**Kick-off: right-angle gearbox for 1.5 kW drives**

Our conveyor, mixer and light-hoist customers want the motor lying along the machine and the driven shaft across it. We need an oil-filled right-angle gearbox with an output shaft end on both sides. Plan for 1,500 a year.

**Duty**
- Motor: 1.5 kW, 1,430 rpm, about 25 kg. Output: 40 rpm, give or take 2.
- Two shifts a day, both directions. Hoists use brake motors.
- Starts and jams reach 800 N m at the output.
- A chain or belt pulls with up to 8 kN at the middle of either shaft end.
- At least 85% efficiency; customers pay for the power.

**Must fit**
- Motor: IEC 90 B5 flange, 200 mm outside, 130 mm spigot, four M10 on 165 mm; shaft 24 x 50 mm with an 8 mm key.
- Output ends: 50 k6 x 100 mm, key 14 x 9 to DIN 6885.
- Machines take the gearbox from below, from above, at the end away from the motor, or on the face round an output shaft. All six positions must be possible.

**Limits**
- 620 mm long, 480 mm over the shaft ends, 270 mm high.
- 100 kg without motor and oil.
- Oil no hotter than 80 °C in a 30 °C hall, with no outside cooling.
- Halls are dusty and sometimes wet. No oil on the floor or in the motor.

**Cost:** 700 euros to make, without the motor.

**Shop and suppliers:** we turn, mill, bore, broach, hob, grind, weld and paint. Outside we can get iron, steel and aluminium castings, forgings, pressings, laser-cut plate, mouldings, heat treatment, plating, gear grinding and lapping, and the usual catalogue parts.

## Design

## What the teeth and shafts must carry

The motor gives 1,500 W / 149.7 rad/s = 10 N m. The reduction must be about 36, so the output sees some 335 N m in steady running. Starts and jams set the strength. I size for 900 N m and 10 kN overhung, which leaves margin over the brief's 800 N m and 8 kN.

## Turning the corner within 270 mm of height

| Choice | Option | At the brief's limits | Result |
|---|---|---|---|
| Gear type | Worm | One stage near 36:1 loses about a quarter of the power | Misses 85% |
| | Bevel and helical | Three meshes at 98% give 94% | Taken |
| Stages | Two, 5 x 7.1 | A 215 mm final wheel leaves a pinion with a 23.5 mm root; the final mesh bends it at about 250 MPa, reversed every turn | Too little left for notches and shocks |
| | Three | Pinion root 34 mm, 95 MPa from the same mesh | Taken |
| Place of the bevel pair | Last | About 10 kN on an overhung bevel pinion | Heavy bearings |
| | First | Both helical stages lie across, so the main casting needs a third cross shaft | More boring |
| | Middle | 3.5 kN on the bevel teeth | Taken |
| Main housing | Split through the shafts | Easy to load, but two castings bored together and a long oil joint | Costs more |
| | One piece, open towards the motor | Wheels go in through the mouth and are pressed on inside | Taken |

The stages are 17:42, 12:37 and 15:70, together 35.55. The output runs at 40.2 rpm.

At 900 N m, neglecting losses, the countershaft carries 193 N m, the bevel pinion 63 N m and the input 25 N m. The final mesh sees 900 / 0.0906 = 9.9 kN.

## Two wheels side by side

The final wheel is 184.7 mm over its teeth and stands beside the 130.6 mm bevel wheel, on shafts 110 mm apart. Its 104 mm hub points away from the bevel wheel. On the other side it would end 18 mm from the middle plane, where the bevel wheel's radius is already about 60 mm, and 52 + 60 mm exceeds 110. This packing keeps the width at 434 mm, of which the shaft ends take 200.

Contact stress at the final mesh is about 190 x 2.4 x √6.2 = 1,140 MPa. Through-hardened steel won't carry that, so all gears are case-hardened 20MnCr5. The output shaft has no teeth. Beside its end keyseat a 44.5 mm circle carries 400 N m of bending and 900 N m of torque, about 100 MPa. Of that, 46 MPa is rotating bending, or 115 MPa with a notch factor of 2.5. Plain C45 endures about 200 MPa and yields at 305 MPa, so it is enough there and cheaper.

## Keeping the motor close

A coupling would push both input bearings behind 100 mm of shaft ends and use up the 620 mm. Instead the motor shaft slides into a hollow input shaft with the first pinion cut on its other end. The price is a thin wall: 1.4 mm remains at the keyway's corners, under the relief beside the front bearing.

That bearing is sealed and greased, and lies outside the oil seal. Four weep holes between the two, one on each side of the adapter, lead a leak outside, not into the motor. The lowest is left open and M8 plugs close the other three; they change places with the mounting position. A single hole would have to be plugged where it looked upward, and where it looked sideways it would drain only half its room. A leak past the seal could then reach the motor, and oil on a hoist's brake could let the load drop. With the motor straight up or down, any one of the four drains all but the last millimetre.

## Setting the bevel mesh

The bevel pinion runs in two opposed taper roller bearings in its own intermediate housing. A lock nut clamps wheel, cones and spacer solid. Shims behind the cups set play and mounting distance, so the nut needn't be tightened to a feel. The motor adapter comes off without disturbing this mesh.

## Pieces, materials and processes

The cost target rules out welded housings: each would need many plates, seams and stress relief before the same boring. At 1,500 a year, patterns for sand-cast iron pay.

| Piece | Material | Process | What it asks of the shape |
|---|---|---|---|
| Main and intermediate housing, motor adapter | Cast iron | Sand cast, machined, painted | 1° draft, 3 mm stock, open cores |
| First and final wheel | 20MnCr5 | Turned, broached, hobbed, case hardened, ground | Metal over the keyway |
| Input shaft, countershaft | 20MnCr5 | Turned, hobbed, case hardened, ground | Hob run-out, shoulder reliefs |
| Bevel pinion shaft, bevel wheel | 20MnCr5 | Turned, teeth generated, case hardened, seats ground, lapped as a pair | Crowned teeth, shims |
| Output shaft | C45 | Turned, keyseats milled, ground | Lead-ins for the seals |
| Two spacers | C45 | Turned | Parallel faces |

Flank grinding and lapping go to a gear shop. Our hobbers can't cut spiral bevel teeth, so it must be asked to quote for those too.

The main housing's walls are 9.5 mm, and 12 mm at the sides. Pockets in the main housing give access to the foot bolts, and pockets behind the motor flange save iron.

## Bought parts

- Ball bearings 6007, 6306 and two 6213; taper bearings, two 32206 and two 32205.
- Three lip seals, a sealing cap, seven circlips, six shims, five keys and a lock nut.
- Eleven M10 screws, two dowels, a breather, six oil plugs and three weep plugs.

Six M16 ports let breather and drain change places with the mounting position. The M30 level port also looks onto the bevel teeth.

## Building through the mouth

1. Lay the near countershaft shim and cup in the blind bore. Put both large wheels in through the mouth.
2. Start the countershaft in the bevel wheel from the far side. With the near cone on an anvil plate, one stroke seats wheel and cone. Draw out the plate, lower the cone into its cup, and add the far bearing, shim and circlip.
3. Press the output shaft through its wheel. Add spacer, bearings, shims, circlips and seals, with 0.15 mm end play.
4. Build the bevel pinion into the intermediate housing, and the input shaft into the adapter. Dowel and screw these two together.
5. Slide the unit in dry, check backlash and contact pattern, correct the shims, then seal and screw the joint.
6. Fit cap, plugs and breather, and fill with 4.6 litres of oil.

## Check against the brief

| Target | Verdict |
|---|---|
| 40 ± 2 rpm | Met: 40.2 |
| 800 N m | Static strength met by calculation at 900. Countershaft keyseat about 220 MPa with all tooth loads taken in one plane, core yield about 650; key pressure up to 160 MPa, yield 305; final pinion's tooth roots 9,930 / (50 x 2.5) x 4.4 = 350 MPa, limit about 600 reversed. Keyseat fatigue still has to be calculated from the number of starts |
| 8 kN at either end | Met by calculation at 10 kN: output shaft about 100 MPa of 305, notched bending 115 of 200 |
| Two shifts a day, both directions | To be tested; with 335 N m and 8 kN the far output bearing carries 12.4 + 3.0 = 15.4 kN, which gives about 22,700 hours. The buyer has yet to name the hours wanted |
| 85% efficiency | To be tested; estimate 94% |
| Motor and shaft-end interfaces | Met: 130 mm recess, four M10 on 165 mm, 24 mm bore with 8 mm keyway, ending 52 mm behind the motor face; ends 50 k6 x 100, keys 14 x 9 |
| Four mounting faces | Feet: drawn on three faces, each for four M12; bolt slip and ledge stress at 8 kN are still to be calculated. Ring face: four M10 at 28 kN preload, friction 0.15 and 80 mm radius hold 1,340 N m dry; to be tested |
| Six positions | Ports for all six; lubrication in each to be tested. Motor up needs an expansion tank, which isn't in the model yet, and near shaft end up is filled by measure |
| 620 x 480 x 270 mm | Met: 563 x 434 x 240 |
| 100 kg | Met: 88.5 kg dry |
| Oil at 80 °C | To be tested; 90 W over 0.4 m² at 15 W/m²K is a 15 K rise |
| Dust, wet, no leaks | To be tested; four weep holes lead a leak past the input seal outside in every position, but with the motor straight down the last millimetre stands on the greased bearing, whose own seal must keep it from the motor. A leak would still drip on the floor, so the open hole needs a catch bottle, not yet drawn |
| 700 euros | Not costed; castings, gear work and bought parts must be quoted before release. Iron castings, the C45 output shaft and catalogue bearings serve it |

Weak spots that stay open:
- With 900 N m and 10 kN applied continuously in the worst direction, the far output bearing carries 15.5 + 6.6 + 1.5 = 23.6 kN. Its calculated life is then only about 6,300 hours; a drive that runs so needs a larger bearing there.
- Changing a countershaft bearing means removing the input unit and drawing the shaft with a puller.
- The gears don't lock, so a raised load depends on the motor brake, which must be sized to hold it.
- There is no lifting eye. Two eyebolts go in the front top foot holes, with a sling round the adapter once the motor is on. When the gearbox hangs from above, the machine covers those holes, and it could fall while it is bolted up. Tapped lifting points clear of the mounting faces must be added. Until then the manual must have it raised from below, strapped to a lifting table with the adapter propped, and held there until all four foot bolts are tight.

design.py (build123d, millimetres) builds the pieces and their assembly, and ends with product, the parts list, where each made piece names the folder of its shop programs. Its other words: bodies: what moves as one, the first standing still; joins: how the copies of a body hold; joints: a tree, each at 0 in the pose drawn; couples: gears, screws, belts and cables; order: each copy with the way it comes from, and how far; show: about six seconds of the product at work; stands: false if it is held, hung or bolted down; mounted: what a wall, door or bench holds; yearly: how many are made in a year; spec: the ratings, loads, sizes and flows of such a product; fills: oil, gas, sand, potting or vacuum in a vessel, not drawn; tolerances: datums, sizes and fits that matter, by piece. Part 1 of 2:

FILE: design.py
"""Three-stage helical-bevel gear reducer: IEC 90 B5 input, double-ended 50 mm output shaft, ratio 35.55, 900 N m."""

from collections import namedtuple
from math import acos, asin, atan, atan2, cos, degrees, exp, hypot, log, pi, radians, sin, sqrt, tan

from build123d import *


# Castings. In the three housings, z counts from the level of the output axis.
DRAFT = 1  # the least on the walls of the patterns
LEAN = tan(radians(DRAFT))
STOCK = 3  # on machined faces
WALL, SIDE_WALL = 9.5, 12
CAST_R = 4
BREAK = 0.5  # edge break round the machined faces and at the mouths of the holes
CLEAR_R = 145  # beyond the corners of the turned castings

# Main housing; x counts from the output axis
AXIS_H, END_PAD_X = 120, 128  # to the machined pads
BODY_H, END_X, SIDE_Y = 116.5, 122.5, 99.5
SHOULDER_X, NOSE_X, NOSE_Y, NOSE_TOP = -211, -234, 91, 104
FOOT_Y, FOOT_T, FOOT_RAMP = 108.5, 13, 16
FRONT_PAD, REAR_PAD, END_PAD = (-127, -69), (66, 119), (61, 112)
FOOT_HOLE, FOOT_HOLE_X, FOOT_HOLE_Y, FOOT_HOLE_Z = 14, 97.5, 90, 85  # for M12 bolts
POCKET_X, POCKET_BACK, POCKET_Z, POCKET_CORNER, POCKET_DEPTH, POCKET_TAPER = 66.5, 130, 59, 22, 27, 20
RING_D, LOBE_D, LOBE_W, RING_Y, RING_PCD = 165, 188, 64, 112.5, 160
SPIGOT_D, SPIGOT_Y, SEAL_LEAD, RING_THREAD_L = 135, 116, 2, 15
ROOM_X, ROOM_Y, BOSS_Y, BOSS_WALL = -204, 63, 67, 13  # gear room, between the bolt pockets and between the bearing bosses
MOUTH_W, MOUTH_H, MOUTH_Z, MOUTH_R = 92, 192, -5, 20  # the wheels go in here
REGISTER_SEAT_D, REGISTER_SEAT_L = 130, 9  # bored across the mouth; it centres the bevel pinion's carrier
COUNTER_BOSS_D, CAGE_ROOM_D, CAGE_ROOM = 72, 44, 4  # round the far countershaft bore; for cage and puller behind the near cup

# Oil ports. Breather and plugs change places to suit the mounting position, and none stands beyond a mounting face
PORT_D, SIGHT_D, PORT_PITCH, PLUG_L, SIGHT_L, BREATHER_H = 16, 30, 1.5, 10, 12, 21  # DIN 906 M16 x 1.5 and M30 x 1.5
VENT, VENT_Y, VENT_WELL_D = (-180, 84), 89, 36  # x, z; the breather stands in a well of the far wall
SIGHT = (-172, 17)  # x, z; its lower edge is the oil level, and it looks onto the bevel wheel's teeth
SIDE_PORTS, END_PORTS, NECK_PORT = [(-180, -95), (101, -40)], [(-76, 10), (76, -10)], (70, -12)  # x, z; y, z; x, z in the adapter

# Intermediate housing; x counts from its back face. Octagons are (y, bottom, top) at the flats and at the sides.
# Both its faces are screwed metal to metal, with anaerobic flange sealant
PLATE_X, PLATE_T = NOSE_X, 25
PLATE = [(67, -114, 102), (89, -80, 67)]
SNOUT_D, SNOUT_L = 80, 55  # carries the bevel pinion
PLATE_SPIGOT_D, PLATE_SPIGOT_L = REGISTER_SEAT_D - 0.01, REGISTER_SEAT_L - 1
OIL_WAYS, OIL_WAY_D, OIL_FEED_D = [(-30, -62), (30, -62), (0, 62)], 14, 10

# Motor adapter; x counts from the motor face
INPUT_Z = 17
ADAPTER_L = 176
FLANGE_X = PLATE_X - PLATE_T - ADAPTER_L
MOTOR_PLAY = 0.03  # recess G7 and bore F7, so that the motor's j6 spigot and shaft slide in
FLANGE_D, FLANGE_T, REGISTER_D, REGISTER_DEPTH, MOTOR_PCD = 200, 22, 130 + MOTOR_PLAY, 5, 165  # IEC 90 B5, four M10
BELL_D, BELL_X, BELL_R, RECESS_D = 182, 50, 8, 52
LUG_W, LUG_X = 17, 38
NECK = [(29, -53, 62), (41, -34, 42)]
BOX, BOX_X = [(49, -84, 84), (64.5, -59, 59)], 111.5
BOSS_D, BOSS_X, EAR_D, EAR_Y, EAR_Z = 160, 131, 21, 77.5, 30
RIB_T, SIDE_RIB_Y, TOP_RIB, LOW_RIB = 6, 62, (95, 83), (-60, -70)  # heights at the bell and at the box
HOLLOW_D, HOLLOW_X = 148, 16  # back of the bell
BOX_WALL, SUMP_X, INPUT_BOSS_D = 8, (46, 96), 88
LOW_EAR_X, LOW_EAR_Z = 161, -100  # a fifth ear under the box
EAR_SEAT_Y, LOW_SEAT_Z, SEAT_R = 65.5, -91.5, 6  # the ears' ends are faced from here outward
WEEP_X, WEEP_D, WEEP_L = 31, 6, 70  # four holes drain the room between the seal and the greased bearing
WEEP_PLUG_D, WEEP_PLUG_PITCH, WEEP_PLUG_L = 8, 1, 8  # DIN 906 M8 x 1, in all but the lowest hole

# Screws and dowels of the two joints, as y, z
SCREW_D, SCREW_PITCH, SCREW_L, CLEAR_D, SINK_D, SINK_DEPTH, THREAD_L = 10, 1.5, 30, 11, 17.5, 10.5, 18
PLATE_SCREWS = [(s * y, z) for y, z in [(60, 88), (77, -42), (61, -94)] for s in (-1, 1)]  # sunk heads
EAR_SCREWS, EAR_SCREW_L = [(s * EAR_Y, INPUT_Z + t * EAR_Z) for s in (-1, 1) for t in (-1, 1)], 60  # from the motor side
ADAPTER_SCREWS, PLATE_THREAD_L = [*EAR_SCREWS, (0, LOW_EAR_Z)], 17.5
DOWELS, DOWEL_D, DOWEL_L, DOWEL_DEPTH = [(-69, INPUT_Z), (69, INPUT_Z)], 10, 35, 14
DOWEL_HOLE = DOWEL_D + 0.02  # the dowels are tight in the intermediate housing and slide in the adapter

# Gears
# After hardening, a gear shop grinds the helical flanks to these sizes and laps the bevel pair as a set
Gear = namedtuple("Gear", "module teeth shift helix thinned")  # each tooth is thinned by half the backlash
PRESSURE_ANGLE = 20
HOB_TIP = [(-1, 1), (-0.75, 0.25), (0, 0), (0.75, 0.25), (1, 1)]  # shape of the root: across the gap, up the fillet
FIRST_CENTRES, FINAL_CENTRES = 40, 110
COUNTER_Z = INPUT_Z - FIRST_CENTRES
COUNTER_X = -sqrt(FINAL_CENTRES**2 - COUNTER_Z**2)


def helical_pair(module, pinion, wheel, shift, centres, backlash):
    helix = degrees(acos(module * (pinion + wheel) / 2 / centres))
    return Gear(module, pinion, shift, helix, backlash / 2), Gear(module, wheel, -shift, -helix, backlash / 2)


FIRST_PINION, FIRST_WHEEL = helical_pair(1.25, 17, 42, 0.2, FIRST_CENTRES, 0.18)
FINAL_PINION, FINAL_WHEEL = helical_pair(2.5, 15, 70, 0.3, FINAL_CENTRES, 0.28)
BEVEL_PINION, BEVEL_WHEEL = Gear(3.5, 12, 0.35, 35, 0.14), Gear(3.5, 37, -0.35, -35, 0.14)
RATIO = FIRST_WHEEL.teeth * BEVEL_WHEEL.teeth * FINAL_WHEEL.teeth / (FIRST_PINION.teeth * BEVEL_PINION.teeth * FINAL_PINION.teeth)
BEVEL_FACE, BEVEL_ADDENDUM, BEVEL_DEDENDUM = 21, 0.85, 1.05
BEVEL_CROWN, PINION_CROWN = 0.015, 0.01  # off each flank at the ends of the teeth; the helical pinions are drawn without it
CONE_DISTANCE = BEVEL_PINION.module * hypot(BEVEL_PINION.teeth, BEVEL_WHEEL.teeth) / 2

# Standard parts
Ring = namedtuple("Ring", "bore outside width")
Taper = namedtuple("Taper", "bore outside width cone cup")
Clip = namedtuple("Clip", "seat groove thick slot band lug hole gap")
Key = namedtuple("Key", "width height length in_shaft in_hub")
EndHole = namedtuple("EndHole", "d pitch depth mouth")
MOTOR_BEARING, INPUT_BEARING, OUTPUT_BEARING = Ring(35, 62, 14), Ring(30, 72, 19), Ring(65, 120, 23)  # 6007, 6306, 6213
PINION_BEARING, COUNTER_BEARING = Taper(30, 62, 21.25, 20, 17), Taper(25, 52, 19.25, 18, 16)  # 32206, 32205
INPUT_SEAL, OUTPUT_SEAL, CAP_T = Ring(45, 62, 8), Ring(65, 120, 12), 7  # DIN 3760
LIP_LEAD = (1.7, 3)  # lead-in of a seal track: across, along
SHIM_T = 1  # DIN 988; each is chosen to the measured play and all are drawn alike
SHAFT_CLIP = Clip(30, 28.6, 1.5, 1.6, 3.5, 5, 2, 4.2)  # DIN 471
INPUT_CLIP, PINION_CLIP = Clip(72, 75, 2.5, 2.65, 6.4, 7.8, 3, 9.6), Clip(62, 65, 2, 2.15, 5.5, 7.3, 2.5, 8.1)  # DIN 472
COUNTER_CLIP, OUTPUT_CLIP = Clip(52, 55, 2, 2.15, 4.7, 6.7, 2.5, 7.6), Clip(120, 124, 4, 4.15, 9.7, 11, 4, 14)  # DIN 472
MOTOR_KEY, FIRST_KEY, BEVEL_KEY = Key(8, 7, 40, 4, 3.3), Key(8, 7, 22, 4, 3.3), Key(10, 8, 36, 5, 3.3)  # DIN 6885
FINAL_KEY, END_KEY = Key(20, 12, 56, 7.5, 4.9), Key(14, 9, 80, 5.5, 3.8)  # DIN 6885
PULLER_HOLE, OUTPUT_HOLE = EndHole(12, 1.75, 24, 14), EndHole(16, 2, 36, 19)  # tapped centres after DIN 332 D, in the far ends
LOCK_NUT, NUT_PITCH, NUT_RELIEF, NUT_RELIEF_D = Ring(25, 38, 12), 1.5, 3.5, 22.6
EDGE, RELIEF, RELIEF_R = 1, 0.3, 0.8  # chamfers, and DIN 509 E reliefs at the shoulders
CENTRE_DEPTH = 4.5  # 60 degree centre holes
K6, M6 = 0.01, 0.016  # on the shaft: ball bearings and shaft ends; taper bearings and first wheel
PRESS, FINAL_PRESS, P9 = 0.02, 0.04, 0.03  # interference of the bevel wheel, the final wheel and the keys
EASED = 0.1  # off a shaft where a tight hub or bearing passes over it


def groove_span(clip, face, way=1):
    """The ends of a groove whose circlip lies on a shim's face and bears on the wall beyond it, so that no play is left."""
    wall = face + way * clip.thick
    return sorted((wall - way * clip.slot, wall))


# Input shaft; z counts from the motor face
INPUT_NOSE, MOTOR_BORE, MOTOR_BORE_END = 6, 24 + MOTOR_PLAY, 52  # IEC 90 shaft, 24 x 50
MOTOR_BEARING_Z, INPUT_SEAL_Z, INPUT_BEARING_Z, INPUT_BOSS_END = 13, 35, 104, 130.5  # the seal is on the oil side of the greased bearing
INPUT_CLIP_Z = INPUT_BEARING_Z + INPUT_BEARING.width
INPUT_BODY_D, TRACK_END, JOURNAL_END, CHIP_ROOM = 40, 50, 128, 6
RUN_OUT_D, RUN_OUT_Z, FIRST_PINION_FACE = 20, 137, (146, 174)  # the first pinion is cut on the shaft, behind a neck for the hob
CHIP_ROOM_D = round(MOTOR_BORE + 2 * MOTOR_KEY.in_hub + 2, 1)

# Bevel pinion shaft; z counts from the apex towards the motor
HEAD_Z, REAR_CONE_Z, FIRST_HUB_D, FIRST_HUB_L, FIRST_WHEEL_W, FIRST_SEAT_D = 68, 150, 40, 6, 24, 28
FRONT_CUP_Z, REAR_CUP_Z = HEAD_Z + PINION_BEARING.width, REAR_CONE_Z - PINION_BEARING.width
FIRST_WHEEL_Z = REAR_CONE_Z + FIRST_HUB_L
NUT_Z = FIRST_WHEEL_Z + FIRST_WHEEL_W
PINION_END, FIRST_KEY_Z = NUT_Z + LOCK_NUT.width + 3, REAR_CONE_Z + 13.5
FIRST_MESH_Z = COUNTER_X - FLANGE_X - sum(FIRST_PINION_FACE) / 2
APEX_X = COUNTER_X - PLATE_X  # seen from the intermediate housing
PINION_GROOVES = [groove_span(PINION_CLIP, APEX_X - FRONT_CUP_Z - SHIM_T, -1), groove_span(PINION_CLIP, APEX_X - REAR_CUP_Z + SHIM_T)]
PINION_SPACER = Ring(PINION_BEARING.bore + 0.2, 37, REAR_CONE_Z - HEAD_Z - 2 * PINION_BEARING.cone)  # the nut clamps wheel and cones solid through it
OIL_FEED_X = APEX_X - (FRONT_CUP_Z + REAR_CUP_Z) / 2

# Countershaft and output shaft; z counts from the middle towards the near side
COUNTER_CUP_Z, COUNTER_SEAT_D, COUNTER_END = 85, 32, 84
COUNTER_CONE_Z = COUNTER_CUP_Z - COUNTER_BEARING.width
BEVEL_HUB, BEVEL_HUB_D, BEVEL_BACK = (20, COUNTER_CONE_Z), 56, 36
BEVEL_NOSE_Z, BEVEL_NOSE_D = 60, 46  # the hub narrows just before the near bore and bears on the cone
ANVIL_LIFT = 27  # while the near cone is pressed on, it stands so far out of its place, on a plate across its boss
BEVEL_PILOT_Z, FINAL_PILOT_Z = 52, -43  # beyond these the wheel seats are eased, so that the key enters before the fit grips
FINAL_FACE, FINAL_HUB_Z, FINAL_HUB_D, FINAL_SEAT_D, COLLAR_D, OUTPUT_SPACER_D = (-45, 5), -58, 104, 70, 78, 82
FINAL_PINION_FACE, OUTPUT_BEARING_Z = (FINAL_FACE[0] - 3, BEVEL_HUB[0]), 68
OUTPUT_CLIP_Z = OUTPUT_BEARING_Z + OUTPUT_BEARING.width + SHIM_T
OUTPUT_FLOAT = 0.15  # end play, shimmed to a dial gauge on the shaft's end; the grooves' walls can't pinch the ball bearings and need no close tolerance
COUNTER_GROOVE, OUTPUT_GROOVE = groove_span(COUNTER_CLIP, COUNTER_CUP_Z + SHIM_T), groove_span(OUTPUT_CLIP, OUTPUT_CLIP_Z + OUTPUT_FLOAT / 2)
END_D, END_L, END_Z, OUTPUT_SEAL_Z = 50, 100, 117, 114  # keyed shaft 50 k6 x 100
TIP_Z = END_Z + END_L
TRACK_D, TRACK_Z = OUTPUT_SEAL.bore - EASED, 97  # h11 for the seal, and clear of the bearing that passes over it
BEVEL_KEY_Z, FINAL_KEY_Z, END_KEY_Z = 44, (FINAL_HUB_Z + FINAL_FACE[1]) / 2 - 0.5, END_Z + END_L / 2

UP = (Align.CENTER, Align.CENTER, Align.MIN)
ALONG_X, ALONG_Y = Rot(0, 90, 0), Rot(-90, 0, 0)
INPUT_AXIS, PINION_AXIS = Pos(0, 0, INPUT_Z) * ALONG_X, Pos(0, 0, COUNTER_Z) * ALONG_X
VENT_AT, SIGHT_AT, NECK_PORT_AT = (Pos(x, y, z) * ALONG_Y for (x, z), y in [(VENT, VENT_Y), (SIGHT, SIDE_Y), (NECK_PORT, NECK[1][0])])
WEEPS_AT = [Pos(WEEP_X, 0, INPUT_Z) * Rot(turn, 0, 0) * Pos(0, 0, FLANGE_D / 2) for turn in (180, 90, -90, 0)]  # below, near, far, above
PLUGS_AT = [Pos(x, SIDE_Y, z) * ALONG_Y for x, z in SIDE_PORTS] + [Pos(END_X - abs(y) * LEAN, y, z) * ALONG_X for y, z in END_PORTS]


def revolved(outline):
    """A solid about z from its half section: (r, z), or (r, z, radius) at a rounded corner."""
    with BuildPart() as part:
        with BuildSketch(Plane.XZ) as section:
            Polygon(*[p[:2] for p in outline], align=None)
            for r, z, radius in [p for p in outline if len(p) == 3]:
                fillet(section.vertices().sort_by_distance((r, z, 0))[0], radius)
        revolve(axis=Axis.Z)
    return part.part


def stepped(start, steps, stock=0):
    """Outline of a shaft from its steps, (diameter, end), with "ground", "track", "toothed" or "waist" after some. Stock lies on the ground ones."""
    outline = []
    for k, (d, end, *kind) in enumerate(steps):
        r = d / 2 + stock * ("ground" in kind)
        for z, way, other in (start, 1, steps[k - 1:k]), (end, -1, steps[k + 1:k + 2]):
            step = (d - other[0][0]) / 2 if other else d
            if abs(step) < EASED:
                corner = [(r, z + way * EDGE * (step > 0))]
            elif step > 0 and "track" in kind:
                corner = [(d / 2 - LIP_LEAD[0], z), (r, z + way * LIP_LEAD[1] * (1 + (r - d / 2) / LIP_LEAD[0]))]
            elif step > 0 and "toothed" not in kind:
                edge = step if other and "waist" in other[0] else min(EDGE, step / 2.5)
                corner = [(d / 2 - edge, z), (r, z + way * (edge + r - d / 2))]
            elif "ground" in kind:
                foot = d / 2 - RELIEF
                corner = [(foot, z, RELIEF_R), (foot, z + way * 1.5), (r, z + way * (1.5 + 3 * (r - foot)))]
            else:
                corner = [] if "waist" in kind else [(r, z)]
            outline += corner[::way]
        start = end
    return outline


def closed(outline):
    return [(0, outline[0][1]), *outline, (0, outline[-1][1])]


def centred(outline):
    """Closes a shaft's outline with a centre hole at each end."""
    z0, z1, r = outline[0][1], outline[-1][1], CENTRE_DEPTH * tan(radians(30))
    return [(0, z0 + CENTRE_DEPTH), (r, z0), *outline, (r, z1), (0, z1 - CENTRE_DEPTH)]


def bore_outline(d, z0, z1, stock=0):
    """A hub's bore with both chamfers, from z1 back to z0."""
    return [(d / 2 + EDGE, z1), (d / 2 - stock, z1 - EDGE - stock), (d / 2 - stock, z0 + EDGE + stock), (d / 2 + EDGE, z0)]


def rim(d, z0, z1):
    return [(d / 2 - EDGE, z0), (d / 2, z0 + EDGE), (d / 2, z1 - EDGE), (d / 2 - EDGE, z1)]


def rod(d, z0, z1):
    return revolved(closed([(d / 2, z0), (d / 2, z1)]))


def tapped(depth=THREAD_L, d=SCREW_D, pitch=SCREW_PITCH):
    """A blind tapped hole that runs down from z = 0."""
    core, drilled = (d - pitch) / 2, depth + 3 * pitch
    return revolved([(0, 0), (d / 2 + BREAK, 0), (d / 2, -BREAK), (d / 2, -depth), (core, -depth), (core, -drilled), (0, -drilled - core * tan(radians(20)))])


def end_hole(hole, z):
    """A tapped centre in the end of a shaft that looks to -z."""
    centre = revolved([(0, 0), (hole.mouth / 2, 0), (0, -hole.mouth / 2 / tan(radians(30)))])
    return Pos(0, 0, z) * Rot(180, 0, 0) * (tapped(hole.depth, hole.d, hole.pitch) + centre)


def port(d, wall):
    """A countersunk hole through the wall that lies under z = 0."""
    return revolved(closed([(d / 2, -wall - 2), (d / 2, -BREAK), (d / 2 + 2 * BREAK, BREAK)]))


def rims(part, axis, *levels):
    """The outer edges of the faces that lie across an axis at these levels."""
    faces = part.faces().filter_by(axis)
    return [edge for at in levels for face in faces.filter_by_position(axis, at - 0.01, at + 0.01) for edge in face.outer_wire().edges()]


def key_place(key, d, z):
    """The floor of a keyseat, which faces +x on its shaft."""
    return Plane((d / 2 - key.in_shaft, 0, z), x_dir=(0, 0, 1), z_dir=(1, 0, 0)).location


def keyseat(key, d, z):
    with BuildPart() as seat:
        with BuildSketch(key_place(key, d, z)):
            SlotOverall(key.length, key.width - P9)
        extrude(amount=key.height)
    return seat.part


def keyway(key, d, z0, z1):
    with BuildPart() as way:
        with Locations((0, 0, z0)):
            Box(d / 2 + key.in_hub, key.width, z1 - z0, align=(Align.MIN, Align.CENTER, Align.MIN))
    return way.part


# Teeth


def pitch_radius(gear):
    return gear.module * gear.teeth / 2 / cos(radians(gear.helix))


def tip_diameter(gear):
    return round(2 * (pitch_radius(gear) + gear.module * (1 + gear.shift)), 1)


def polar(r, angle):
    return r * cos(angle), r * sin(angle)


def helical_teeth(gear, z0, z1, middle):
    """A toothed disc from z0 to z1; at z = middle a tooth points along +x."""
    m, r, normal = gear.module, pitch_radius(gear), radians(PRESSURE_ANGLE)
    across = atan(tan(normal) / cos(radians(gear.helix)))
    base, root, tip = r * cos(across), r - m * (1.25 - gear.shift), tip_diameter(gear) / 2
    foot, pitch, twist = max(base, root + 0.4 * m), 2 * pi / gear.teeth, tan(radians(gear.helix)) / r
    involute = lambda angle: tan(angle) - angle
    half = lambda at: (pi / 2 + 2 * gear.shift * tan(normal) - gear.thinned / m) / gear.teeth + involute(across) - involute(acos(base / at))
    radii = [foot + (tip - foot) * (k / 4) ** 1.5 for k in range(5)]
    with BuildSketch() as section:
        with BuildLine():
            for k in range(gear.teeth):
                turn = k * pitch + twist * (z0 - middle)
                rising, falling = ([polar(at, turn + side * half(at)) for at in radii] for side in (-1, 1))
                Spline(*rising)
                RadiusArc(rising[-1], falling[-1], -tip)
                Spline(*falling)
                Spline(*[polar(root + up * (foot - root), turn + pitch / 2 + side * (pitch / 2 - half(foot))) for side, up in HOB_TIP])
        make_face()
    return Solid.extrude_linear_with_rotation(section.face().moved(Pos(0, 0, z0)), (0, 0, z0), (0, 0, z1 - z0), degrees(twist * (z1 - z0)))


def cone_angle(gear, height=0):
    """Half angle of a bevel gear's cone that lies so many modules above its unshifted pitch cone at the heel."""
    return asin(gear.module * gear.teeth / 2 / CONE_DISTANCE) + atan(height * gear.module / CONE_DISTANCE)


def cone_point(gear, distance, height):
    """(r, z) of the blank, at a cone distance and a height in modules."""
    along, out = distance, height * gear.module * distance / CONE_DISTANCE
    angle = cone_angle(gear)
    return along * sin(angle) + out * cos(angle), along * cos(angle) - out * sin(angle)


def bevel_gaps(gear):
    """Tooth gaps of a spiral bevel gear with its apex at the origin: crowned spherical involutes along a logarithmic spiral."""
    cone, across = cone_angle(gear), atan(tan(radians(PRESSURE_ANGLE)) / cos(radians(gear.helix)))
    base, spiral = asin(sin(cone) * cos(across)), tan(radians(gear.helix)) / sin(cone)
    root, tip = cone_angle(gear, gear.shift - BEVEL_DEDENDUM), cone_angle(gear, gear.shift + BEVEL_ADDENDUM + 0.1)
    foot = max(base + 0.001, cone_angle(gear, gear.shift - BEVEL_ADDENDUM + 0.05))
    involute = lambda at: acos(cos(at) / cos(base)) / sin(base) - acos(tan(base) / tan(at))
    half = lambda at: (pi / 2 - 2 * gear.shift * tan(across) + gear.thinned / gear.module) / gear.teeth + involute(at) - involute(cone)
    heel = Vector(sin(cone), 0, cos(cone))

    def point(at, turn):
        distance = CONE_DISTANCE
        for _ in range(12):
            way = Vector(*polar(sin(at), turn + spiral * log(distance / CONE_DISTANCE)), cos(at))
            distance = CONE_DISTANCE / way.dot(heel)
        return way * distance

    def section(s):
        ease = BEVEL_CROWN * (1 - 2 * CONE_DISTANCE * (1 - exp(s)) / BEVEL_FACE) ** 2 / (CONE_DISTANCE * exp(s) * sin(cone))
        flanks = [[point(at, side * (half(at) + ease)) for at in [foot + (tip - foot) * (k / 4) ** 1.5 for k in range(5)]] for side in (-1, 1)]
        arcs = [Edge.make_three_point_arc(flanks[0][k], point(at, 0), flanks[1][k]) for k, at in [(0, root), (-1, tip + 0.01)]]
        return Wire([*map(Edge.make_spline, flanks), *arcs]).scale(exp(s), about=(0, 0, 0)).rotate(Axis.Z, degrees(spiral * s))

    toe = log((CONE_DISTANCE - BEVEL_FACE - 3) / CONE_DISTANCE)
    gap = Solid.make_loft([section(toe + (0.06 - toe) * k / 6) for k in range(7)])
    return [gap.rotate(Axis.Z, (k + 0.5) * 360 / gear.teeth) for k in range(gear.teeth)]


def meshed(driver, turn, towards, follower, back):
    """The follower's angle at which it meshes; towards and back are the directions in which the two face each other."""
    return back + (180 - (turn - towards) * driver.teeth) / follower.teeth


# Main housing


def pocket_outlines(grow=0):
    """The four bolt pockets in a side wall."""
    x, z, corner, out = POCKET_X - grow, POCKET_Z - grow, POCKET_CORNER + grow / 2, 160
    with BuildSketch() as pockets:
        for side, back in (-1, POCKET_BACK + grow), (1, out):
            Polygon(*[(side * u, v) for u, v in [(x, out), (x, z + corner), (x + corner, z), (back, z), (back, out)]][::side], align=None)
        mirror(about=Plane.XZ)
    return pockets.sketch


def foot(pad, limit, body, face):
    """Near half of a foot that faces +z: a raised pad on a ledge that stands out from the side wall."""
    start, end = pad[0] - FOOT_RAMP + 1, min(pad[1] + FOOT_RAMP - 1, limit)
    under, top = face - FOOT_T - SIDE_Y * LEAN, face + STOCK + FOOT_Y * LEAN
    with BuildPart() as part:
        with BuildSketch(Plane.XZ):
            Polygon((start - 4, under), (min(end + 4, limit), under), (min(end + 4, limit), body), (pad[1], body), (pad[1], top), (pad[0], top),
                    (pad[0], body), (start - 4, body), align=None)
        extrude(amount=FOOT_Y)
        draft(part.faces().filter_by(Axis.Y, reverse=True), Plane.XZ, DRAFT)
        with BuildSketch():
            for x, way in [(start, 1)] + [(end, -1)] * (end < limit):
                Polygon(*[(x + way * u, -y) for u, y in [(-5, SIDE_Y), (-5, FOOT_Y), (FOOT_RAMP, FOOT_Y), (0, SIDE_Y)]][::way], align=None)
        extrude(amount=2 * face, mode=Mode.SUBTRACT)
    return part.part


def housing_form():
    """The outside of the main housing as cast, parted at y = 0."""
    nose = NOSE_X - STOCK - SIDE_Y * LEAN
    with BuildPart() as form:
        with BuildSketch(Plane.XZ):
            Polygon((nose, -BODY_H), (END_X, -BODY_H), (END_X, BODY_H), (SHOULDER_X, BODY_H), (nose, NOSE_TOP - 2.5), align=None)
        extrude(amount=SIDE_Y)
        draft(form.faces().filter_by(Axis.Y, reverse=True), Plane.XZ, DRAFT)
        with BuildSketch():
            Polygon((SHOULDER_X, -SIDE_Y), (2 * NOSE_X - SHOULDER_X, SIDE_Y - 2 * NOSE_Y), (2 * NOSE_X - SHOULDER_X, -SIDE_Y), align=None)
        extrude(amount=AXIS_H, both=True, mode=Mode.SUBTRACT)
        with BuildPart(mode=Mode.SUBTRACT) as pockets:
            with BuildSketch(Plane.XZ.offset(SIDE_Y)):
                add(pocket_outlines())
            extrude(amount=-POCKET_DEPTH, taper=POCKET_TAPER)
            fillet(pockets.edges().filter_by(lambda edge: edge.center().Y > 1 - SIDE_Y), CAST_R - 1)
        feet = [foot(pad, END_X, BODY_H, AXIS_H) for pad in (FRONT_PAD, REAR_PAD)]
        feet.append(foot(END_PAD, BODY_H, END_X, END_PAD_X).rotate(Axis.Y, 90))
        add(feet + [part.mirror(Plane.XY) for part in feet])
        with BuildSketch(Plane.XZ.offset(SIDE_Y)) as ring:
            Circle(LOBE_D / 2)
            with GridLocations(LOBE_D, LOBE_D, 2, 2):
                Rectangle(LOBE_D - LOBE_W, LOBE_D - LOBE_W, mode=Mode.SUBTRACT)
            Circle(RING_D / 2)
            fillet(ring.vertices(), 2)
        extrude(amount=RING_Y + STOCK - SIDE_Y, taper=2 * DRAFT)
        with BuildSketch(Plane.XZ.offset(RING_Y + STOCK)):
            Circle(SPIGOT_D / 2 + STOCK)
        extrude(amount=SPIGOT_Y - RING_Y, taper=2 * DRAFT)
        mirror(about=Plane.XZ)
        with Locations(Pos(COUNTER_X, SIDE_Y, COUNTER_Z) * ALONG_Y):
            Cone(COUNTER_BOSS_D / 2, COUNTER_BOSS_D / 2 - 1, RING_Y + STOCK - SIDE_Y, align=UP)
        with Locations(VENT_AT):
            Cone(VENT_WELL_D / 2 - 2, VENT_WELL_D / 2, SIDE_Y - VENT_Y, align=UP, mode=Mode.SUBTRACT)
    return form.part


def housing_core(prints=0):
    """The room in the main housing with its openings."""
    height, end = BODY_H - WALL, END_X - WALL
    with BuildPart() as core:
        with BuildSketch(Plane.XZ) as room:
            Polygon((ROOM_X, -height), (end, -height), (end, height), (ROOM_X, height), align=None)
            fillet(room.vertices(), 2 * CAST_R)
        extrude(amount=SIDE_Y - SIDE_WALL, taper=DRAFT)
        with BuildSketch(Plane.XZ.offset(BOSS_Y)) as bosses:
            add(pocket_outlines(WALL - 1))
            Circle(OUTPUT_BEARING.outside / 2 + BOSS_WALL)
            with Locations((COUNTER_X, COUNTER_Z)):
                Circle(COUNTER_BEARING.outside / 2 + BOSS_WALL)
                Rectangle(COUNTER_X + POCKET_BACK + WALL - 1, POCKET_Z, align=Align.MAX)  # ties this boss to the pocket below
            fillet(bosses.vertices(), CAST_R + 1)
        extrude(amount=SIDE_Y - BOSS_Y, taper=-2 * DRAFT, mode=Mode.SUBTRACT)
        fillet(core.edges().group_by(Axis.Y)[0], CAST_R - 1)
        with BuildSketch(Plane.XZ.offset(BOSS_Y)) as floors:  # of the bolt pockets
            add(pocket_outlines())
            fillet(floors.vertices(), CAST_R)
        extrude(amount=ROOM_Y - BOSS_Y, taper=2 * DRAFT, mode=Mode.SUBTRACT)
        with BuildSketch(Plane.XZ):
            Circle(OUTPUT_BEARING.outside / 2 - STOCK)
        extrude(amount=SPIGOT_Y + STOCK + prints)
        mirror(about=Plane.XZ)
        with BuildSketch(Plane.XZ.offset(PLUG_L + 1 - VENT_Y)), Locations((VENT[0] - WALL, VENT[1] + WALL)):  # floor of the breather's well
            RectangleRounded(VENT_WELL_D + 4 * WALL, VENT_WELL_D + 4 * WALL, VENT_WELL_D / 2)
        extrude(amount=-2 * SIDE_WALL, taper=-2 * DRAFT, mode=Mode.SUBTRACT)
        with Locations(Plane.XZ), Locations((COUNTER_X, COUNTER_Z)):
            add(rod(CAGE_ROOM_D, -RING_Y - STOCK - prints, COUNTER_CUP_Z + SHIM_T + CAGE_ROOM))
        with BuildSketch(Plane.YZ.offset(ROOM_X + CAST_R)):
            with Locations((0, MOUTH_Z)):
                RectangleRounded(MOUTH_W, MOUTH_H, MOUTH_R)
        extrude(amount=NOSE_X - 2 * STOCK - prints - ROOM_X - CAST_R)
    return core.part


def ring_face(reach, top):
    """What is turned away round an output spigot, as r, y."""
    r = SPIGOT_D / 2
    return [(r, RING_Y), (reach, RING_Y), (reach, top), (r - BREAK, top), (r - BREAK, SPIGOT_Y), (r, SPIGOT_Y - BREAK)]


def counter_bore():
    """The countershaft's two seats as r, y: capped in the far wall and blind in the near one."""
    r = COUNTER_BEARING.outside / 2
    return [(r + EDGE, RING_Y), (r, RING_Y - 2 * EDGE), (r, -COUNTER_CUP_Z - SHIM_T)]


def register_seat():
    """The seat of the intermediate housing's spigot as r, x."""
    r = REGISTER_SEAT_D / 2
    return closed([(r + EDGE, NOSE_X), (r, NOSE_X + EDGE), (r, NOSE_X + REGISTER_SEAT_L)])


def make_main_housing():
    bore = OUTPUT_BEARING.outside
    with BuildPart() as housing:
        add(housing_form())
        add(housing_core(), mode=Mode.SUBTRACT)
        with Locations((NOSE_X, 0, 0)):  # pads and joint face
            Box(END_PAD_X - NOSE_X, 2 * SPIGOT_Y, 2 * AXIS_H, align=(Align.MIN, Align.CENTER, Align.CENTER), mode=Mode.INTERSECT)
        with BuildPart(mode=Mode.SUBTRACT):
            with Locations(Plane.XZ, Plane.XZ.rotated((0, 0, 180))):  # ring faces, spigots and output bores
                add(revolved(ring_face(LOBE_D, SPIGOT_Y + 1)))
                add(revolved(closed([(bore / 2, 0), (bore / 2, SPIGOT_Y - SEAL_LEAD), (bore / 2 + SEAL_LEAD, SPIGOT_Y)])))
                add(rod(OUTPUT_CLIP.groove, *OUTPUT_GROOVE))
                with Locations((0, 0, RING_Y)), PolarLocations(RING_PCD / 2, 4):
                    add(tapped(RING_THREAD_L))
        for axis, *levels in (Axis.X, NOSE_X, END_PAD_X), (Axis.Y, -RING_Y, RING_Y), (Axis.Z, -AXIS_H, AXIS_H):
            chamfer(rims(housing.part, axis, *levels), BREAK)
        with BuildPart(mode=Mode.SUBTRACT):
            with Locations(Pos(COUNTER_X, 0, COUNTER_Z) * ALONG_Y):
                add([revolved(closed(counter_bore())), rod(COUNTER_CLIP.groove, *COUNTER_GROOVE)])
            add(PINION_AXIS * revolved(register_seat()))
            with Locations(Pos(0, 0, AXIS_H), Pos(0, 0, -AXIS_H) * Rot(180, 0, 0)), GridLocations(2 * FOOT_HOLE_X, 2 * FOOT_HOLE_Y, 2, 2):
                add(port(FOOT_HOLE, FOOT_T))
            with Locations(Plane.YZ.offset(END_PAD_X)), GridLocations(2 * FOOT_HOLE_Y, 2 * FOOT_HOLE_Z, 2, 2):
                add(port(FOOT_HOLE, FOOT_T))
            add([SIGHT_AT * port(SIGHT_D, SIDE_WALL), *[at * port(PORT_D, SIDE_WALL) for at in (VENT_AT, *PLUGS_AT)]])
            with Locations(*[Pos(NOSE_X, y, z) * Rot(0, -90, 0) for y, z in PLATE_SCREWS]):
                add(tapped())
    return housing.part


# Intermediate housing and motor adapter


def octagon(rows, inset=0):
    """An outline across the input axis, in y and z."""
    (y0, low0, high0), (y1, low1, high1) = rows
    half = [(y0, low0), (y1, low1), (y1, high1), (y0, high0)]
    with BuildSketch() as outline:
        Polygon(*half, *[(-y, z) for y, z in half[::-1]], align=None)
        if inset:
            offset(amount=-inset, kind=Kind.INTERSECTION)
    return outline.sketch


def plate_form():
    """The intermediate housing as cast, parted at its front face."""
    with BuildPart() as form:
        with BuildSketch(Plane.YZ.offset(-PLATE_T - STOCK)):
            add(octagon(PLATE))
        extrude(amount=PLATE_T + 2 * STOCK, taper=DRAFT)
        for d, length in (PLATE_SPIGOT_D, PLATE_SPIGOT_L), (SNOUT_D, SNOUT_L):
            with BuildSketch(Plane.YZ.offset(STOCK)), Locations((0, COUNTER_Z)):
                Circle(d / 2 + STOCK)
            extrude(amount=length, taper=DRAFT)
    return form.part


def snout_outline():
    """Snout and spigot, turned with the bearing seats."""
    snout, spigot = SNOUT_D / 2, PLATE_SPIGOT_D / 2
    return [(snout - EDGE, SNOUT_L), (snout, SNOUT_L - EDGE), (snout, PLATE_SPIGOT_L, 2),
            (spigot - EDGE, PLATE_SPIGOT_L), (spigot, PLATE_SPIGOT_L - EDGE), (spigot, 0, 0.5)]


def make_intermediate_housing():
    with BuildPart() as plate:
        add(plate_form())
        with Locations(PINION_AXIS):
            add(revolved([*snout_outline(), (CLEAR_R, 0), (CLEAR_R, -PLATE_T), *bore_outline(PINION_BEARING.outside, -PLATE_T, SNOUT_L)[::-1]]), mode=Mode.INTERSECT)
            add([rod(PINION_CLIP.groove, *span) for span in PINION_GROOVES], mode=Mode.SUBTRACT)
        chamfer(rims(plate.part, Axis.X, -PLATE_T, 0), BREAK)
        with Locations((OIL_FEED_X, 0, COUNTER_Z)):
            Cylinder(OIL_FEED_D / 2, SNOUT_D, align=UP, mode=Mode.SUBTRACT)
        with Locations(Plane.YZ):
            with Locations(*DOWELS):
                Hole(DOWEL_D / 2, PLATE_T)
            with Locations(*OIL_WAYS):
                Hole(OIL_WAY_D / 2, PLATE_T)
        with Locations(*[Pos(-PLATE_T, y, z) * Rot(0, -90, 0) for y, z in ADAPTER_SCREWS]):
            add(tapped(PLATE_THREAD_L), mode=Mode.SUBTRACT)
        with Locations(*[Pos(-PLATE_T, y, z) * Rot(0, -90, 0) for y, z in PLATE_SCREWS]):
            CounterSinkHole(SINK_D / 2, SINK_D / 2 + BREAK, SINK_DEPTH, 90)
            Hole(CLEAR_D / 2, PLATE_T)
    return plate.part


def drafted_block(rows, x0, x1):
    """Near half of an eight-sided block, with draft from the parting at y = 0."""
    (y0, low, high), (y1, *_) = rows
    with BuildPart() as block:
        for y, z0, z1 in [(0, low - y0 * LEAN, high + y0 * LEAN), *rows]:
            with BuildSketch(Plane.XZ.offset(y)):
                front = x0 - (y1 - y) * LEAN
                Polygon((front, z0), (x1, z0), (x1, z1), (front, z1), align=None)
        loft(ruled=True)
    return block.part


def boss_outline(inset=0):
    """The two side bosses of the adapter, each with two ears for the screws."""
    with BuildSketch() as outline:
        with Locations((0, INPUT_Z)):
            Circle(BOSS_D / 2 - inset)
            Rectangle(BOSS_D, 2 * EAR_Z, mode=Mode.INTERSECT)
            with GridLocations(2 * EAR_Y, 2 * EAR_Z, 2, 2):
                Circle(EAR_D / 2 - inset)
            tip = EAR_Z + EAR_D / 2 - inset
            root = tip + EAR_Y * LEAN
            Polygon((0, -root), (EAR_Y, -tip), (EAR_Y, tip), (0, root), (-EAR_Y, tip), (-EAR_Y, -tip), align=None)
    return outline.sketch


def adapter_form():
    """The outside of the motor adapter as cast, parted at y = 0."""
    front, back, rim_r, wide = -STOCK - 2, ADAPTER_L + STOCK + 2, FLANGE_D / 2 + STOCK, EAR_Y + EAR_D
    run_out = lambda x: [(rim_r, x - STOCK - BREAK), (FLANGE_D / 2 - 2 * BREAK, x + BREAK)]  # the turned rim ends on a cast slope
    with BuildPart(mode=Mode.PRIVATE) as lugs:
        with BuildSketch(Plane.YZ), Locations((0, INPUT_Z)), PolarLocations(FLANGE_D / 2, 4):
            Polygon((-12, -LUG_W / 2 - 12), (5, -LUG_W / 2 + 5), (5, LUG_W / 2 - 5), (-12, LUG_W / 2 + 12), align=None)
        extrude(amount=BELL_X)
        with Locations(INPUT_AXIS):
            add(revolved(closed([(rim_r, 1), *run_out(LUG_X), (BELL_D / 2 - 4, LUG_X + 1.5)])), mode=Mode.INTERSECT)
    with BuildPart() as form:
        for x, inset in (BOSS_X - STOCK, STOCK + BREAK), (BOSS_X + BREAK, 0):  # the screw seats end on a cast slope
            with BuildSketch(Plane.YZ.offset(x)) as boss:
                add(boss_outline(inset))
        loft(ruled=True)
        extrude(boss.sketch, amount=back - BOSS_X - BREAK)
        add(drafted_block([(wide - 1, -wide, wide), (wide, 1 - wide, wide - 1)], BOSS_X - 2, back), mode=Mode.INTERSECT)
        add([drafted_block(BOX, BOX_X, back), drafted_block(NECK, FLANGE_T, BOX_X + 2)])
        with BuildSketch(Plane.XZ):  # upper and lower rib
            Polygon((BELL_X - 4, LOW_RIB[0]), (BOX_X + 1, LOW_RIB[1]), (BOX_X + 1, TOP_RIB[1]), (BELL_X - 4, TOP_RIB[0]), align=None)
        extrude(amount=RIB_T / 2, taper=3 * DRAFT)
        with BuildSketch(Plane.XZ), Locations(((FLANGE_T + BOX_X + 2) / 2, INPUT_Z)):  # side rib
            Rectangle(BOX_X + 2 - FLANGE_T, RIB_T + 2 * SIDE_RIB_Y * LEAN)
        extrude(amount=SIDE_RIB_Y, taper=DRAFT)
        with BuildPart() as ear:  # lower ear
            with BuildSketch(Plane.XZ), Locations((LOW_EAR_X - 2, LOW_EAR_Z - EAR_D / 2 - 1)):
                Rectangle(back - LOW_EAR_X + 2, EAR_D + BOX_WALL + CAST_R, align=Align.MIN)
            extrude(amount=EAR_D / 2 + 1)
            draft(ear.faces().filter_by(Axis.Y, reverse=True), Plane.XZ, DRAFT)
            chamfer(ear.faces().sort_by(Axis.X)[0].edges().sort_by(Axis.Y)[:-1], 2 + BREAK)
        mirror(about=Plane.XZ)
        with Locations(INPUT_AXIS):
            add(revolved([(0, front), (rim_r, front), *run_out(FLANGE_T), (BELL_D / 2, FLANGE_T + 1.5, 2), (BELL_D / 2, BELL_X, BELL_R), (0, BELL_X + 3)]))
        add(lugs.part)
        with BuildSketch():  # draft of the two end faces
            inset = CLEAR_R * LEAN
            Polygon((front, 0), (front + inset, -CLEAR_R), (back - inset, -CLEAR_R), (back, 0), (back - inset, CLEAR_R), (front + inset, CLEAR_R), align=None)
        extrude(amount=CLEAR_R, both=True, mode=Mode.INTERSECT)
    return form.part


def adapter_hollow():
    """Four pockets that lighten the back of the bell."""
    with BuildPart() as hollow:
        with BuildSketch(Plane.YZ.offset(HOLLOW_X)) as sectors:
            with Locations((0, INPUT_Z)):
                Circle(HOLLOW_D / 2)
                Rectangle(HOLLOW_D + 2, 2 * RIB_T, mode=Mode.SUBTRACT)
                Rectangle(2 * RIB_T, HOLLOW_D + 2, mode=Mode.SUBTRACT)
                Rectangle(2 * (NECK[1][0] + CAST_R), HOLLOW_D, align=(Align.CENTER, Align.MAX), mode=Mode.SUBTRACT)
            add(octagon(NECK, -CAST_R), mode=Mode.SUBTRACT)
            fillet(sectors.vertices(), CAST_R)
        extrude(amount=BELL_X + 4 - HOLLOW_X, taper=-DRAFT)
    return hollow.part


def adapter_core(prints=0):
    """The room of the first stage, the rough bores, and the sump that bathes the seal."""
    floor, end = BOX_X + BOX_WALL, ADAPTER_L + 2 * STOCK + prints
    nose, motor, fixed = (d / 2 - STOCK for d in (RECESS_D, MOTOR_BEARING.outside, INPUT_BEARING.outside))
    with BuildPart() as core:
        with BuildSketch(Plane.YZ.offset(floor)):
            add(octagon(BOX, BOX_WALL))
        extrude(amount=end - floor)
        fillet(core.edges().filter_by(lambda edge: edge.center().X < end - 1), CAST_R)
        with Locations(INPUT_AXIS):
            add(revolved(closed([(INPUT_BOSS_D / 2 + 1, floor), (INPUT_BOSS_D / 2, INPUT_BOSS_END + STOCK)])), mode=Mode.SUBTRACT)
            add(revolved(closed([(nose, -2 * STOCK - prints), (nose, MOTOR_BEARING_Z + 2), (motor, MOTOR_BEARING_Z + 2), (motor, INPUT_BEARING_Z + STOCK),
                                 (fixed, INPUT_BEARING_Z + STOCK), (fixed, end)])))
        with BuildPart() as sump:
            with BuildSketch(Plane.YZ.offset(SUMP_X[0])), Locations((0, (NECK[0][1] + NECK[0][2]) / 2)):
                RectangleRounded(2 * (NECK[1][0] - BOX_WALL), NECK[0][2] - NECK[0][1] - 2 * BOX_WALL, 20)
            extrude(amount=SUMP_X[1] - SUMP_X[0])
            fillet(sump.edges().filter_by(Axis.X, reverse=True), CAST_R)
        with BuildSketch(Plane.YZ.offset(SUMP_X[1] - 2 * CAST_R)), Locations((0, NECK[0][1] + BOX_WALL + 8)):
            SlotOverall(32, 14)
        extrude(amount=floor - SUMP_X[1] + 3 * CAST_R)
    return core.part


def adapter_bore():
    """Bearing seats, seal bore and register, from the box to the motor face."""
    nose, motor, fixed = RECESS_D / 2, MOTOR_BEARING.outside / 2, INPUT_BEARING.outside / 2
    box_side = [(INPUT_BOSS_D / 2 + 2, INPUT_BOSS_END), (fixed + EDGE, INPUT_BOSS_END), (fixed, INPUT_BOSS_END - EDGE), (fixed, INPUT_BEARING_Z),
                (motor + 1, INPUT_BEARING_Z), (motor + 1, SUMP_X[0] + 0.5), (motor, SUMP_X[0] - 2.5), (motor, MOTOR_BEARING_Z - 1), (nose, MOTOR_BEARING_Z - 1)]
    motor_side = [(REGISTER_D / 2 + 0.5, 0), (REGISTER_D / 2, 0.5), (REGISTER_D / 2, REGISTER_DEPTH), (nose + BREAK, REGISTER_DEPTH), (nose, REGISTER_DEPTH + BREAK)]
    return box_side, motor_side


def make_motor_adapter():
    box_side, motor_side = adapter_bore()
    with BuildPart() as adapter:
        add(adapter_form())
        add([adapter_hollow(), adapter_core()], mode=Mode.SUBTRACT)
        with Locations(INPUT_AXIS):
            add(revolved([*motor_side[::-1], (FLANGE_D / 2 - 0.5, 0), (FLANGE_D / 2, 0.5), (FLANGE_D / 2, BELL_X), (CLEAR_R, BELL_X), (CLEAR_R, ADAPTER_L),
                          (box_side[0][0], ADAPTER_L), *box_side]), mode=Mode.INTERSECT)
            add(rod(INPUT_CLIP.groove, INPUT_CLIP_Z, INPUT_CLIP_Z + INPUT_CLIP.slot), mode=Mode.SUBTRACT)
        with Locations(Pos(0, 0, INPUT_Z) * Rot(0, -90, 0)), PolarLocations(MOTOR_PCD / 2, 4, 45):
            add(tapped(), mode=Mode.SUBTRACT)
        with Locations(Plane.YZ.offset(ADAPTER_L)):
            with Locations(*ADAPTER_SCREWS):
                Hole(CLEAR_D / 2, ADAPTER_L - BOSS_X)
            with Locations(*DOWELS):
                Hole(DOWEL_HOLE / 2, DOWEL_DEPTH)
        with BuildPart(mode=Mode.SUBTRACT):
            with Locations(*[(BOSS_X, side * (EAR_SEAT_Y + EAR_D), INPUT_Z) for side in (-1, 1)]):  # seats of the screw heads
                Box(2 * STOCK, 2 * EAR_D, 2 * (EAR_Z + EAR_D), align=(Align.MAX, Align.CENTER, Align.CENTER))
            with BuildSketch(Plane.XZ), Locations((LOW_EAR_X - SEAT_R, LOW_SEAT_Z - EAR_D)):
                SlotCenterToCenter(2 * EAR_D, 2 * SEAT_R, rotation=90)
            extrude(amount=EAR_D, both=True)
            add([NECK_PORT_AT * port(PORT_D, BOX_WALL),
                 *[at * port(*hole) for at in WEEPS_AT for hole in [(WEEP_D, WEEP_L), (WEEP_PLUG_D, WEEP_PLUG_L)]]])
        fillet(rims(adapter.part, Axis.X, ADAPTER_L), BREAK)
    return adapter.part


# Shafts and wheels


def input_outline(body_d, stock=0):
    steps = [(MOTOR_BEARING.bore + K6, MOTOR_BEARING_Z + MOTOR_BEARING.width, "ground"), (INPUT_SEAL.bore, TRACK_END, "ground", "track"),
             (INPUT_BODY_D, INPUT_BEARING_Z), (INPUT_BEARING.bore + K6, JOURNAL_END, "ground")]
    neck = [(RUN_OUT_D / 2, RUN_OUT_Z, 3), (RUN_OUT_D / 2, FIRST_PINION_FACE[0])]
    return stepped(INPUT_NOSE, steps, stock) + neck + [(body_d / 2, z) for z in FIRST_PINION_FACE]


def make_input_shaft():
    motor, room, room_end = MOTOR_BORE / 2, CHIP_ROOM_D / 2, MOTOR_BORE_END + CHIP_ROOM  # the keyway tool runs out here
    with BuildPart() as shaft:
        add(revolved(closed(input_outline(RUN_OUT_D + 0.2))))
        add(helical_teeth(FIRST_PINION, *FIRST_PINION_FACE, sum(FIRST_PINION_FACE) / 2))
        add(revolved(centred([(INPUT_SEAL.outside, INPUT_NOSE), (INPUT_SEAL.outside, FIRST_PINION_FACE[1])])), mode=Mode.INTERSECT)
        add(revolved(closed([(motor + EDGE, INPUT_NOSE), (motor, INPUT_NOSE + EDGE), (motor, MOTOR_BORE_END), (room, MOTOR_BORE_END), (room, room_end)])), mode=Mode.SUBTRACT)
        add(keyway(MOTOR_KEY, MOTOR_BORE, INPUT_NOSE, MOTOR_BORE_END), mode=Mode.SUBTRACT)
        with BuildSketch(Plane.XY.offset(INPUT_CLIP_Z)):
            Circle(INPUT_BODY_D / 2)
            Circle(SHAFT_CLIP.groove / 2, mode=Mode.SUBTRACT)
        extrude(amount=SHAFT_CLIP.slot, mode=Mode.SUBTRACT)
    return shaft.part


def hub_outline(d, z0, z1, radius):
    return [*rim(d, z0, z1)[:2], (d / 2, z1, radius), (d / 2 + radius + 1, z1)]


def keyed_bore(key, d, z0, z1):
    return [revolved(closed(bore_outline(d, z0, z1))), keyway(key, d, z0, z1)]


def make_first_wheel():
    with BuildPart() as wheel:
        add(revolved(closed(hub_outline(FIRST_HUB_D, REAR_CONE_Z, FIRST_WHEEL_Z, 1) + [(FIRST_HUB_D / 2, NUT_Z - 1)])))
        add(helical_teeth(FIRST_WHEEL, FIRST_WHEEL_Z, NUT_Z, FIRST_MESH_Z))
        add(keyed_bore(FIRST_KEY, FIRST_SEAT_D, REAR_CONE_Z, NUT_Z), mode=Mode.SUBTRACT)
    return wheel.part


def bevel_tips(gear):
    """Toe and heel of the tip cone."""
    return [cone_point(gear, distance, gear.shift + BEVEL_ADDENDUM) for distance in (CONE_DISTANCE - BEVEL_FACE, CONE_DISTANCE)]


def bevel_pinion_outline(stock=0):
    back, seat = cone_point(BEVEL_PINION, CONE_DISTANCE, BEVEL_PINION.shift - BEVEL_DEDENDUM - 0.1), PINION_BEARING.bore
    steps = [(2 * back[0], HEAD_Z), (seat + M6, FRONT_CUP_Z + 4, "ground"), (seat - 1, REAR_CUP_Z - 4, "waist"), (seat + M6, REAR_CONE_Z - 0.5, "ground"),
             (FIRST_SEAT_D + M6, NUT_Z - NUT_RELIEF, "ground"), (NUT_RELIEF_D, NUT_Z), (LOCK_NUT.bore, PINION_END)]
    return [*bevel_tips(BEVEL_PINION), back, (back[0], HEAD_Z), *stepped(0, steps, stock)[4:]]


def make_bevel_pinion_shaft():
    with BuildPart() as shaft:
        add(revolved(centred(bevel_pinion_outline())))
        add([*bevel_gaps(BEVEL_PINION), keyseat(FIRST_KEY, FIRST_SEAT_D, FIRST_KEY_Z)], mode=Mode.SUBTRACT)
    return shaft.part


def bevel_wheel_outline():
    toe, heel = bevel_tips(BEVEL_WHEEL)
    back, web = cone_point(BEVEL_WHEEL, CONE_DISTANCE, -2.5), toe[0] - (BEVEL_HUB[0] - toe[1]) / tan(cone_angle(BEVEL_WHEEL))
    return [(web, BEVEL_HUB[0], 1), toe, heel, back, (back[0] - 10, BEVEL_BACK), (BEVEL_HUB_D / 2, BEVEL_BACK, 3),
            *rim(BEVEL_HUB_D, BEVEL_BACK, BEVEL_NOSE_Z)[2:], (BEVEL_NOSE_D / 2, BEVEL_NOSE_Z, 1), *rim(BEVEL_NOSE_D, *BEVEL_HUB)[2:]]


def make_bevel_wheel():
    with BuildPart() as wheel:
        add(revolved(bevel_wheel_outline() + bore_outline(COUNTER_SEAT_D, *BEVEL_HUB)))
        add([*bevel_gaps(BEVEL_WHEEL), keyway(BEVEL_KEY, COUNTER_SEAT_D, *BEVEL_HUB)], mode=Mode.SUBTRACT)
    return wheel.part


def countershaft_outline(body_d, stock=0):
    journal = COUNTER_BEARING.bore + M6
    return stepped(-COUNTER_END, [(journal, -COUNTER_CONE_Z, "ground"), (COUNTER_SEAT_D, FINAL_PINION_FACE[0]), (body_d, FINAL_PINION_FACE[1], "toothed"),
                                  (COUNTER_SEAT_D + PRESS, BEVEL_PILOT_Z, "ground"), (COUNTER_SEAT_D - EASED, BEVEL_HUB[1] - 0.5, "ground"),
                                  (journal, COUNTER_END, "ground")], stock)


def make_countershaft():
    with BuildPart() as shaft:
        add(revolved(centred(countershaft_outline(COUNTER_SEAT_D + 1.5))))
        add([keyseat(BEVEL_KEY, COUNTER_SEAT_D, BEVEL_KEY_Z), end_hole(PULLER_HOLE, -COUNTER_END)], mode=Mode.SUBTRACT)
        add(helical_teeth(FINAL_PINION, *FINAL_PINION_FACE, 0))
    return shaft.part


def make_final_wheel():
    with BuildPart() as wheel:
        add(revolved(closed(hub_outline(FINAL_HUB_D, FINAL_HUB_Z, FINAL_FACE[0], 3) + [(FINAL_HUB_D / 2, 0)])))
        add(helical_teeth(FINAL_WHEEL, *FINAL_FACE, 0))
        add(keyed_bore(FINAL_KEY, FINAL_SEAT_D, FINAL_HUB_Z, FINAL_FACE[1]), mode=Mode.SUBTRACT)
    return wheel.part

def output_outline(stock=0):
    end, journal = END_D + K6, OUTPUT_BEARING.bore + K6
    return stepped(-TIP_Z, [(end, -END_Z, "ground"), (TRACK_D, -TRACK_Z, "ground", "track"), (journal, FINAL_HUB_Z + 0.5, "ground"),
                            (FINAL_SEAT_D - EASED, FINAL_PILOT_Z, "ground"), (FINAL_SEAT_D + FINAL_PRESS, FINAL_FACE[1], "ground"), (COLLAR_D, OUTPUT_BEARING_Z),
                            (journal, TRACK_Z, "ground"), (TRACK_D, END_Z, "ground", "track"), (end, TIP_Z, "ground")], stock)


OUTPUT_KEYS = [(FINAL_KEY, FINAL_SEAT_D, FINAL_KEY_Z), (END_KEY, END_D, END_KEY_Z), (END_KEY, END_D, -END_KEY_Z)]


def make_output_shaft():
    with BuildPart() as shaft:
        add(revolved(closed(output_outline())))
        add([end_hole(OUTPUT_HOLE, -TIP_Z), *[keyseat(*key) for key in OUTPUT_KEYS]], mode=Mode.SUBTRACT)
    return shaft.part


OUTPUT_SPACER = Ring(OUTPUT_BEARING.bore + 0.2, OUTPUT_SPACER_D, OUTPUT_BEARING_Z + FINAL_HUB_Z)


def ring(bore, outside, width, edge=0):
    with BuildPart() as part:
        with BuildSketch():
            Circle(outside / 2)
            Circle(bore / 2, mode=Mode.SUBTRACT)
        extrude(amount=width)
        if edge:
            chamfer(part.edges().filter_by(GeomType.CIRCLE), edge)
    return part.part


def make_pinion_spacer():
    return ring(*PINION_SPACER, EDGE / 2)


def make_output_spacer():
    return ring(*OUTPUT_SPACER, EDGE / 2)


# Bought parts


def make_ball_bearing(size):
    """The inner ring with its balls, and the outer ring."""
    depth, circle = (size.outside - size.bore) / 2, (size.outside + size.bore) / 4
    ball, middle = 0.3 * depth, (0, 0, size.width / 2)
    with BuildPart() as inner:
        add(ring(size.bore, size.bore + 0.64 * depth, size.width, 0.6))
        with Locations(middle), PolarLocations(circle, 9):
            Sphere(ball)
    with BuildPart() as outer:
        add(ring(size.outside - 0.64 * depth, size.outside, size.width, 0.3))
        with Locations(middle):
            Torus(circle, ball + 0.02, mode=Mode.SUBTRACT)
    return inner.part, outer.part


def make_sealed_bearing(size):
    """The inner ring with its balls and cage, and the outer ring with its two seals; greased for life."""
    circle, band, w = (size.outside + size.bore) / 2, 0.2 * (size.outside - size.bore), size.width
    with BuildPart() as inner:
        add([ring(size.bore, circle - band, w, EDGE), ring(circle - band, circle + band - 0.1, 0.66 * w).moved(Pos(0, 0, 0.17 * w))])
    with BuildPart() as outer:
        add(ring(circle - band + 0.1, size.outside, w, EDGE))
        for z0, z1 in (0, 0.03), (0.15, 0.85), (0.97, 1):
            add(rod(circle + band, z0 * w, z1 * w), mode=Mode.SUBTRACT)
    return inner.part, outer.part
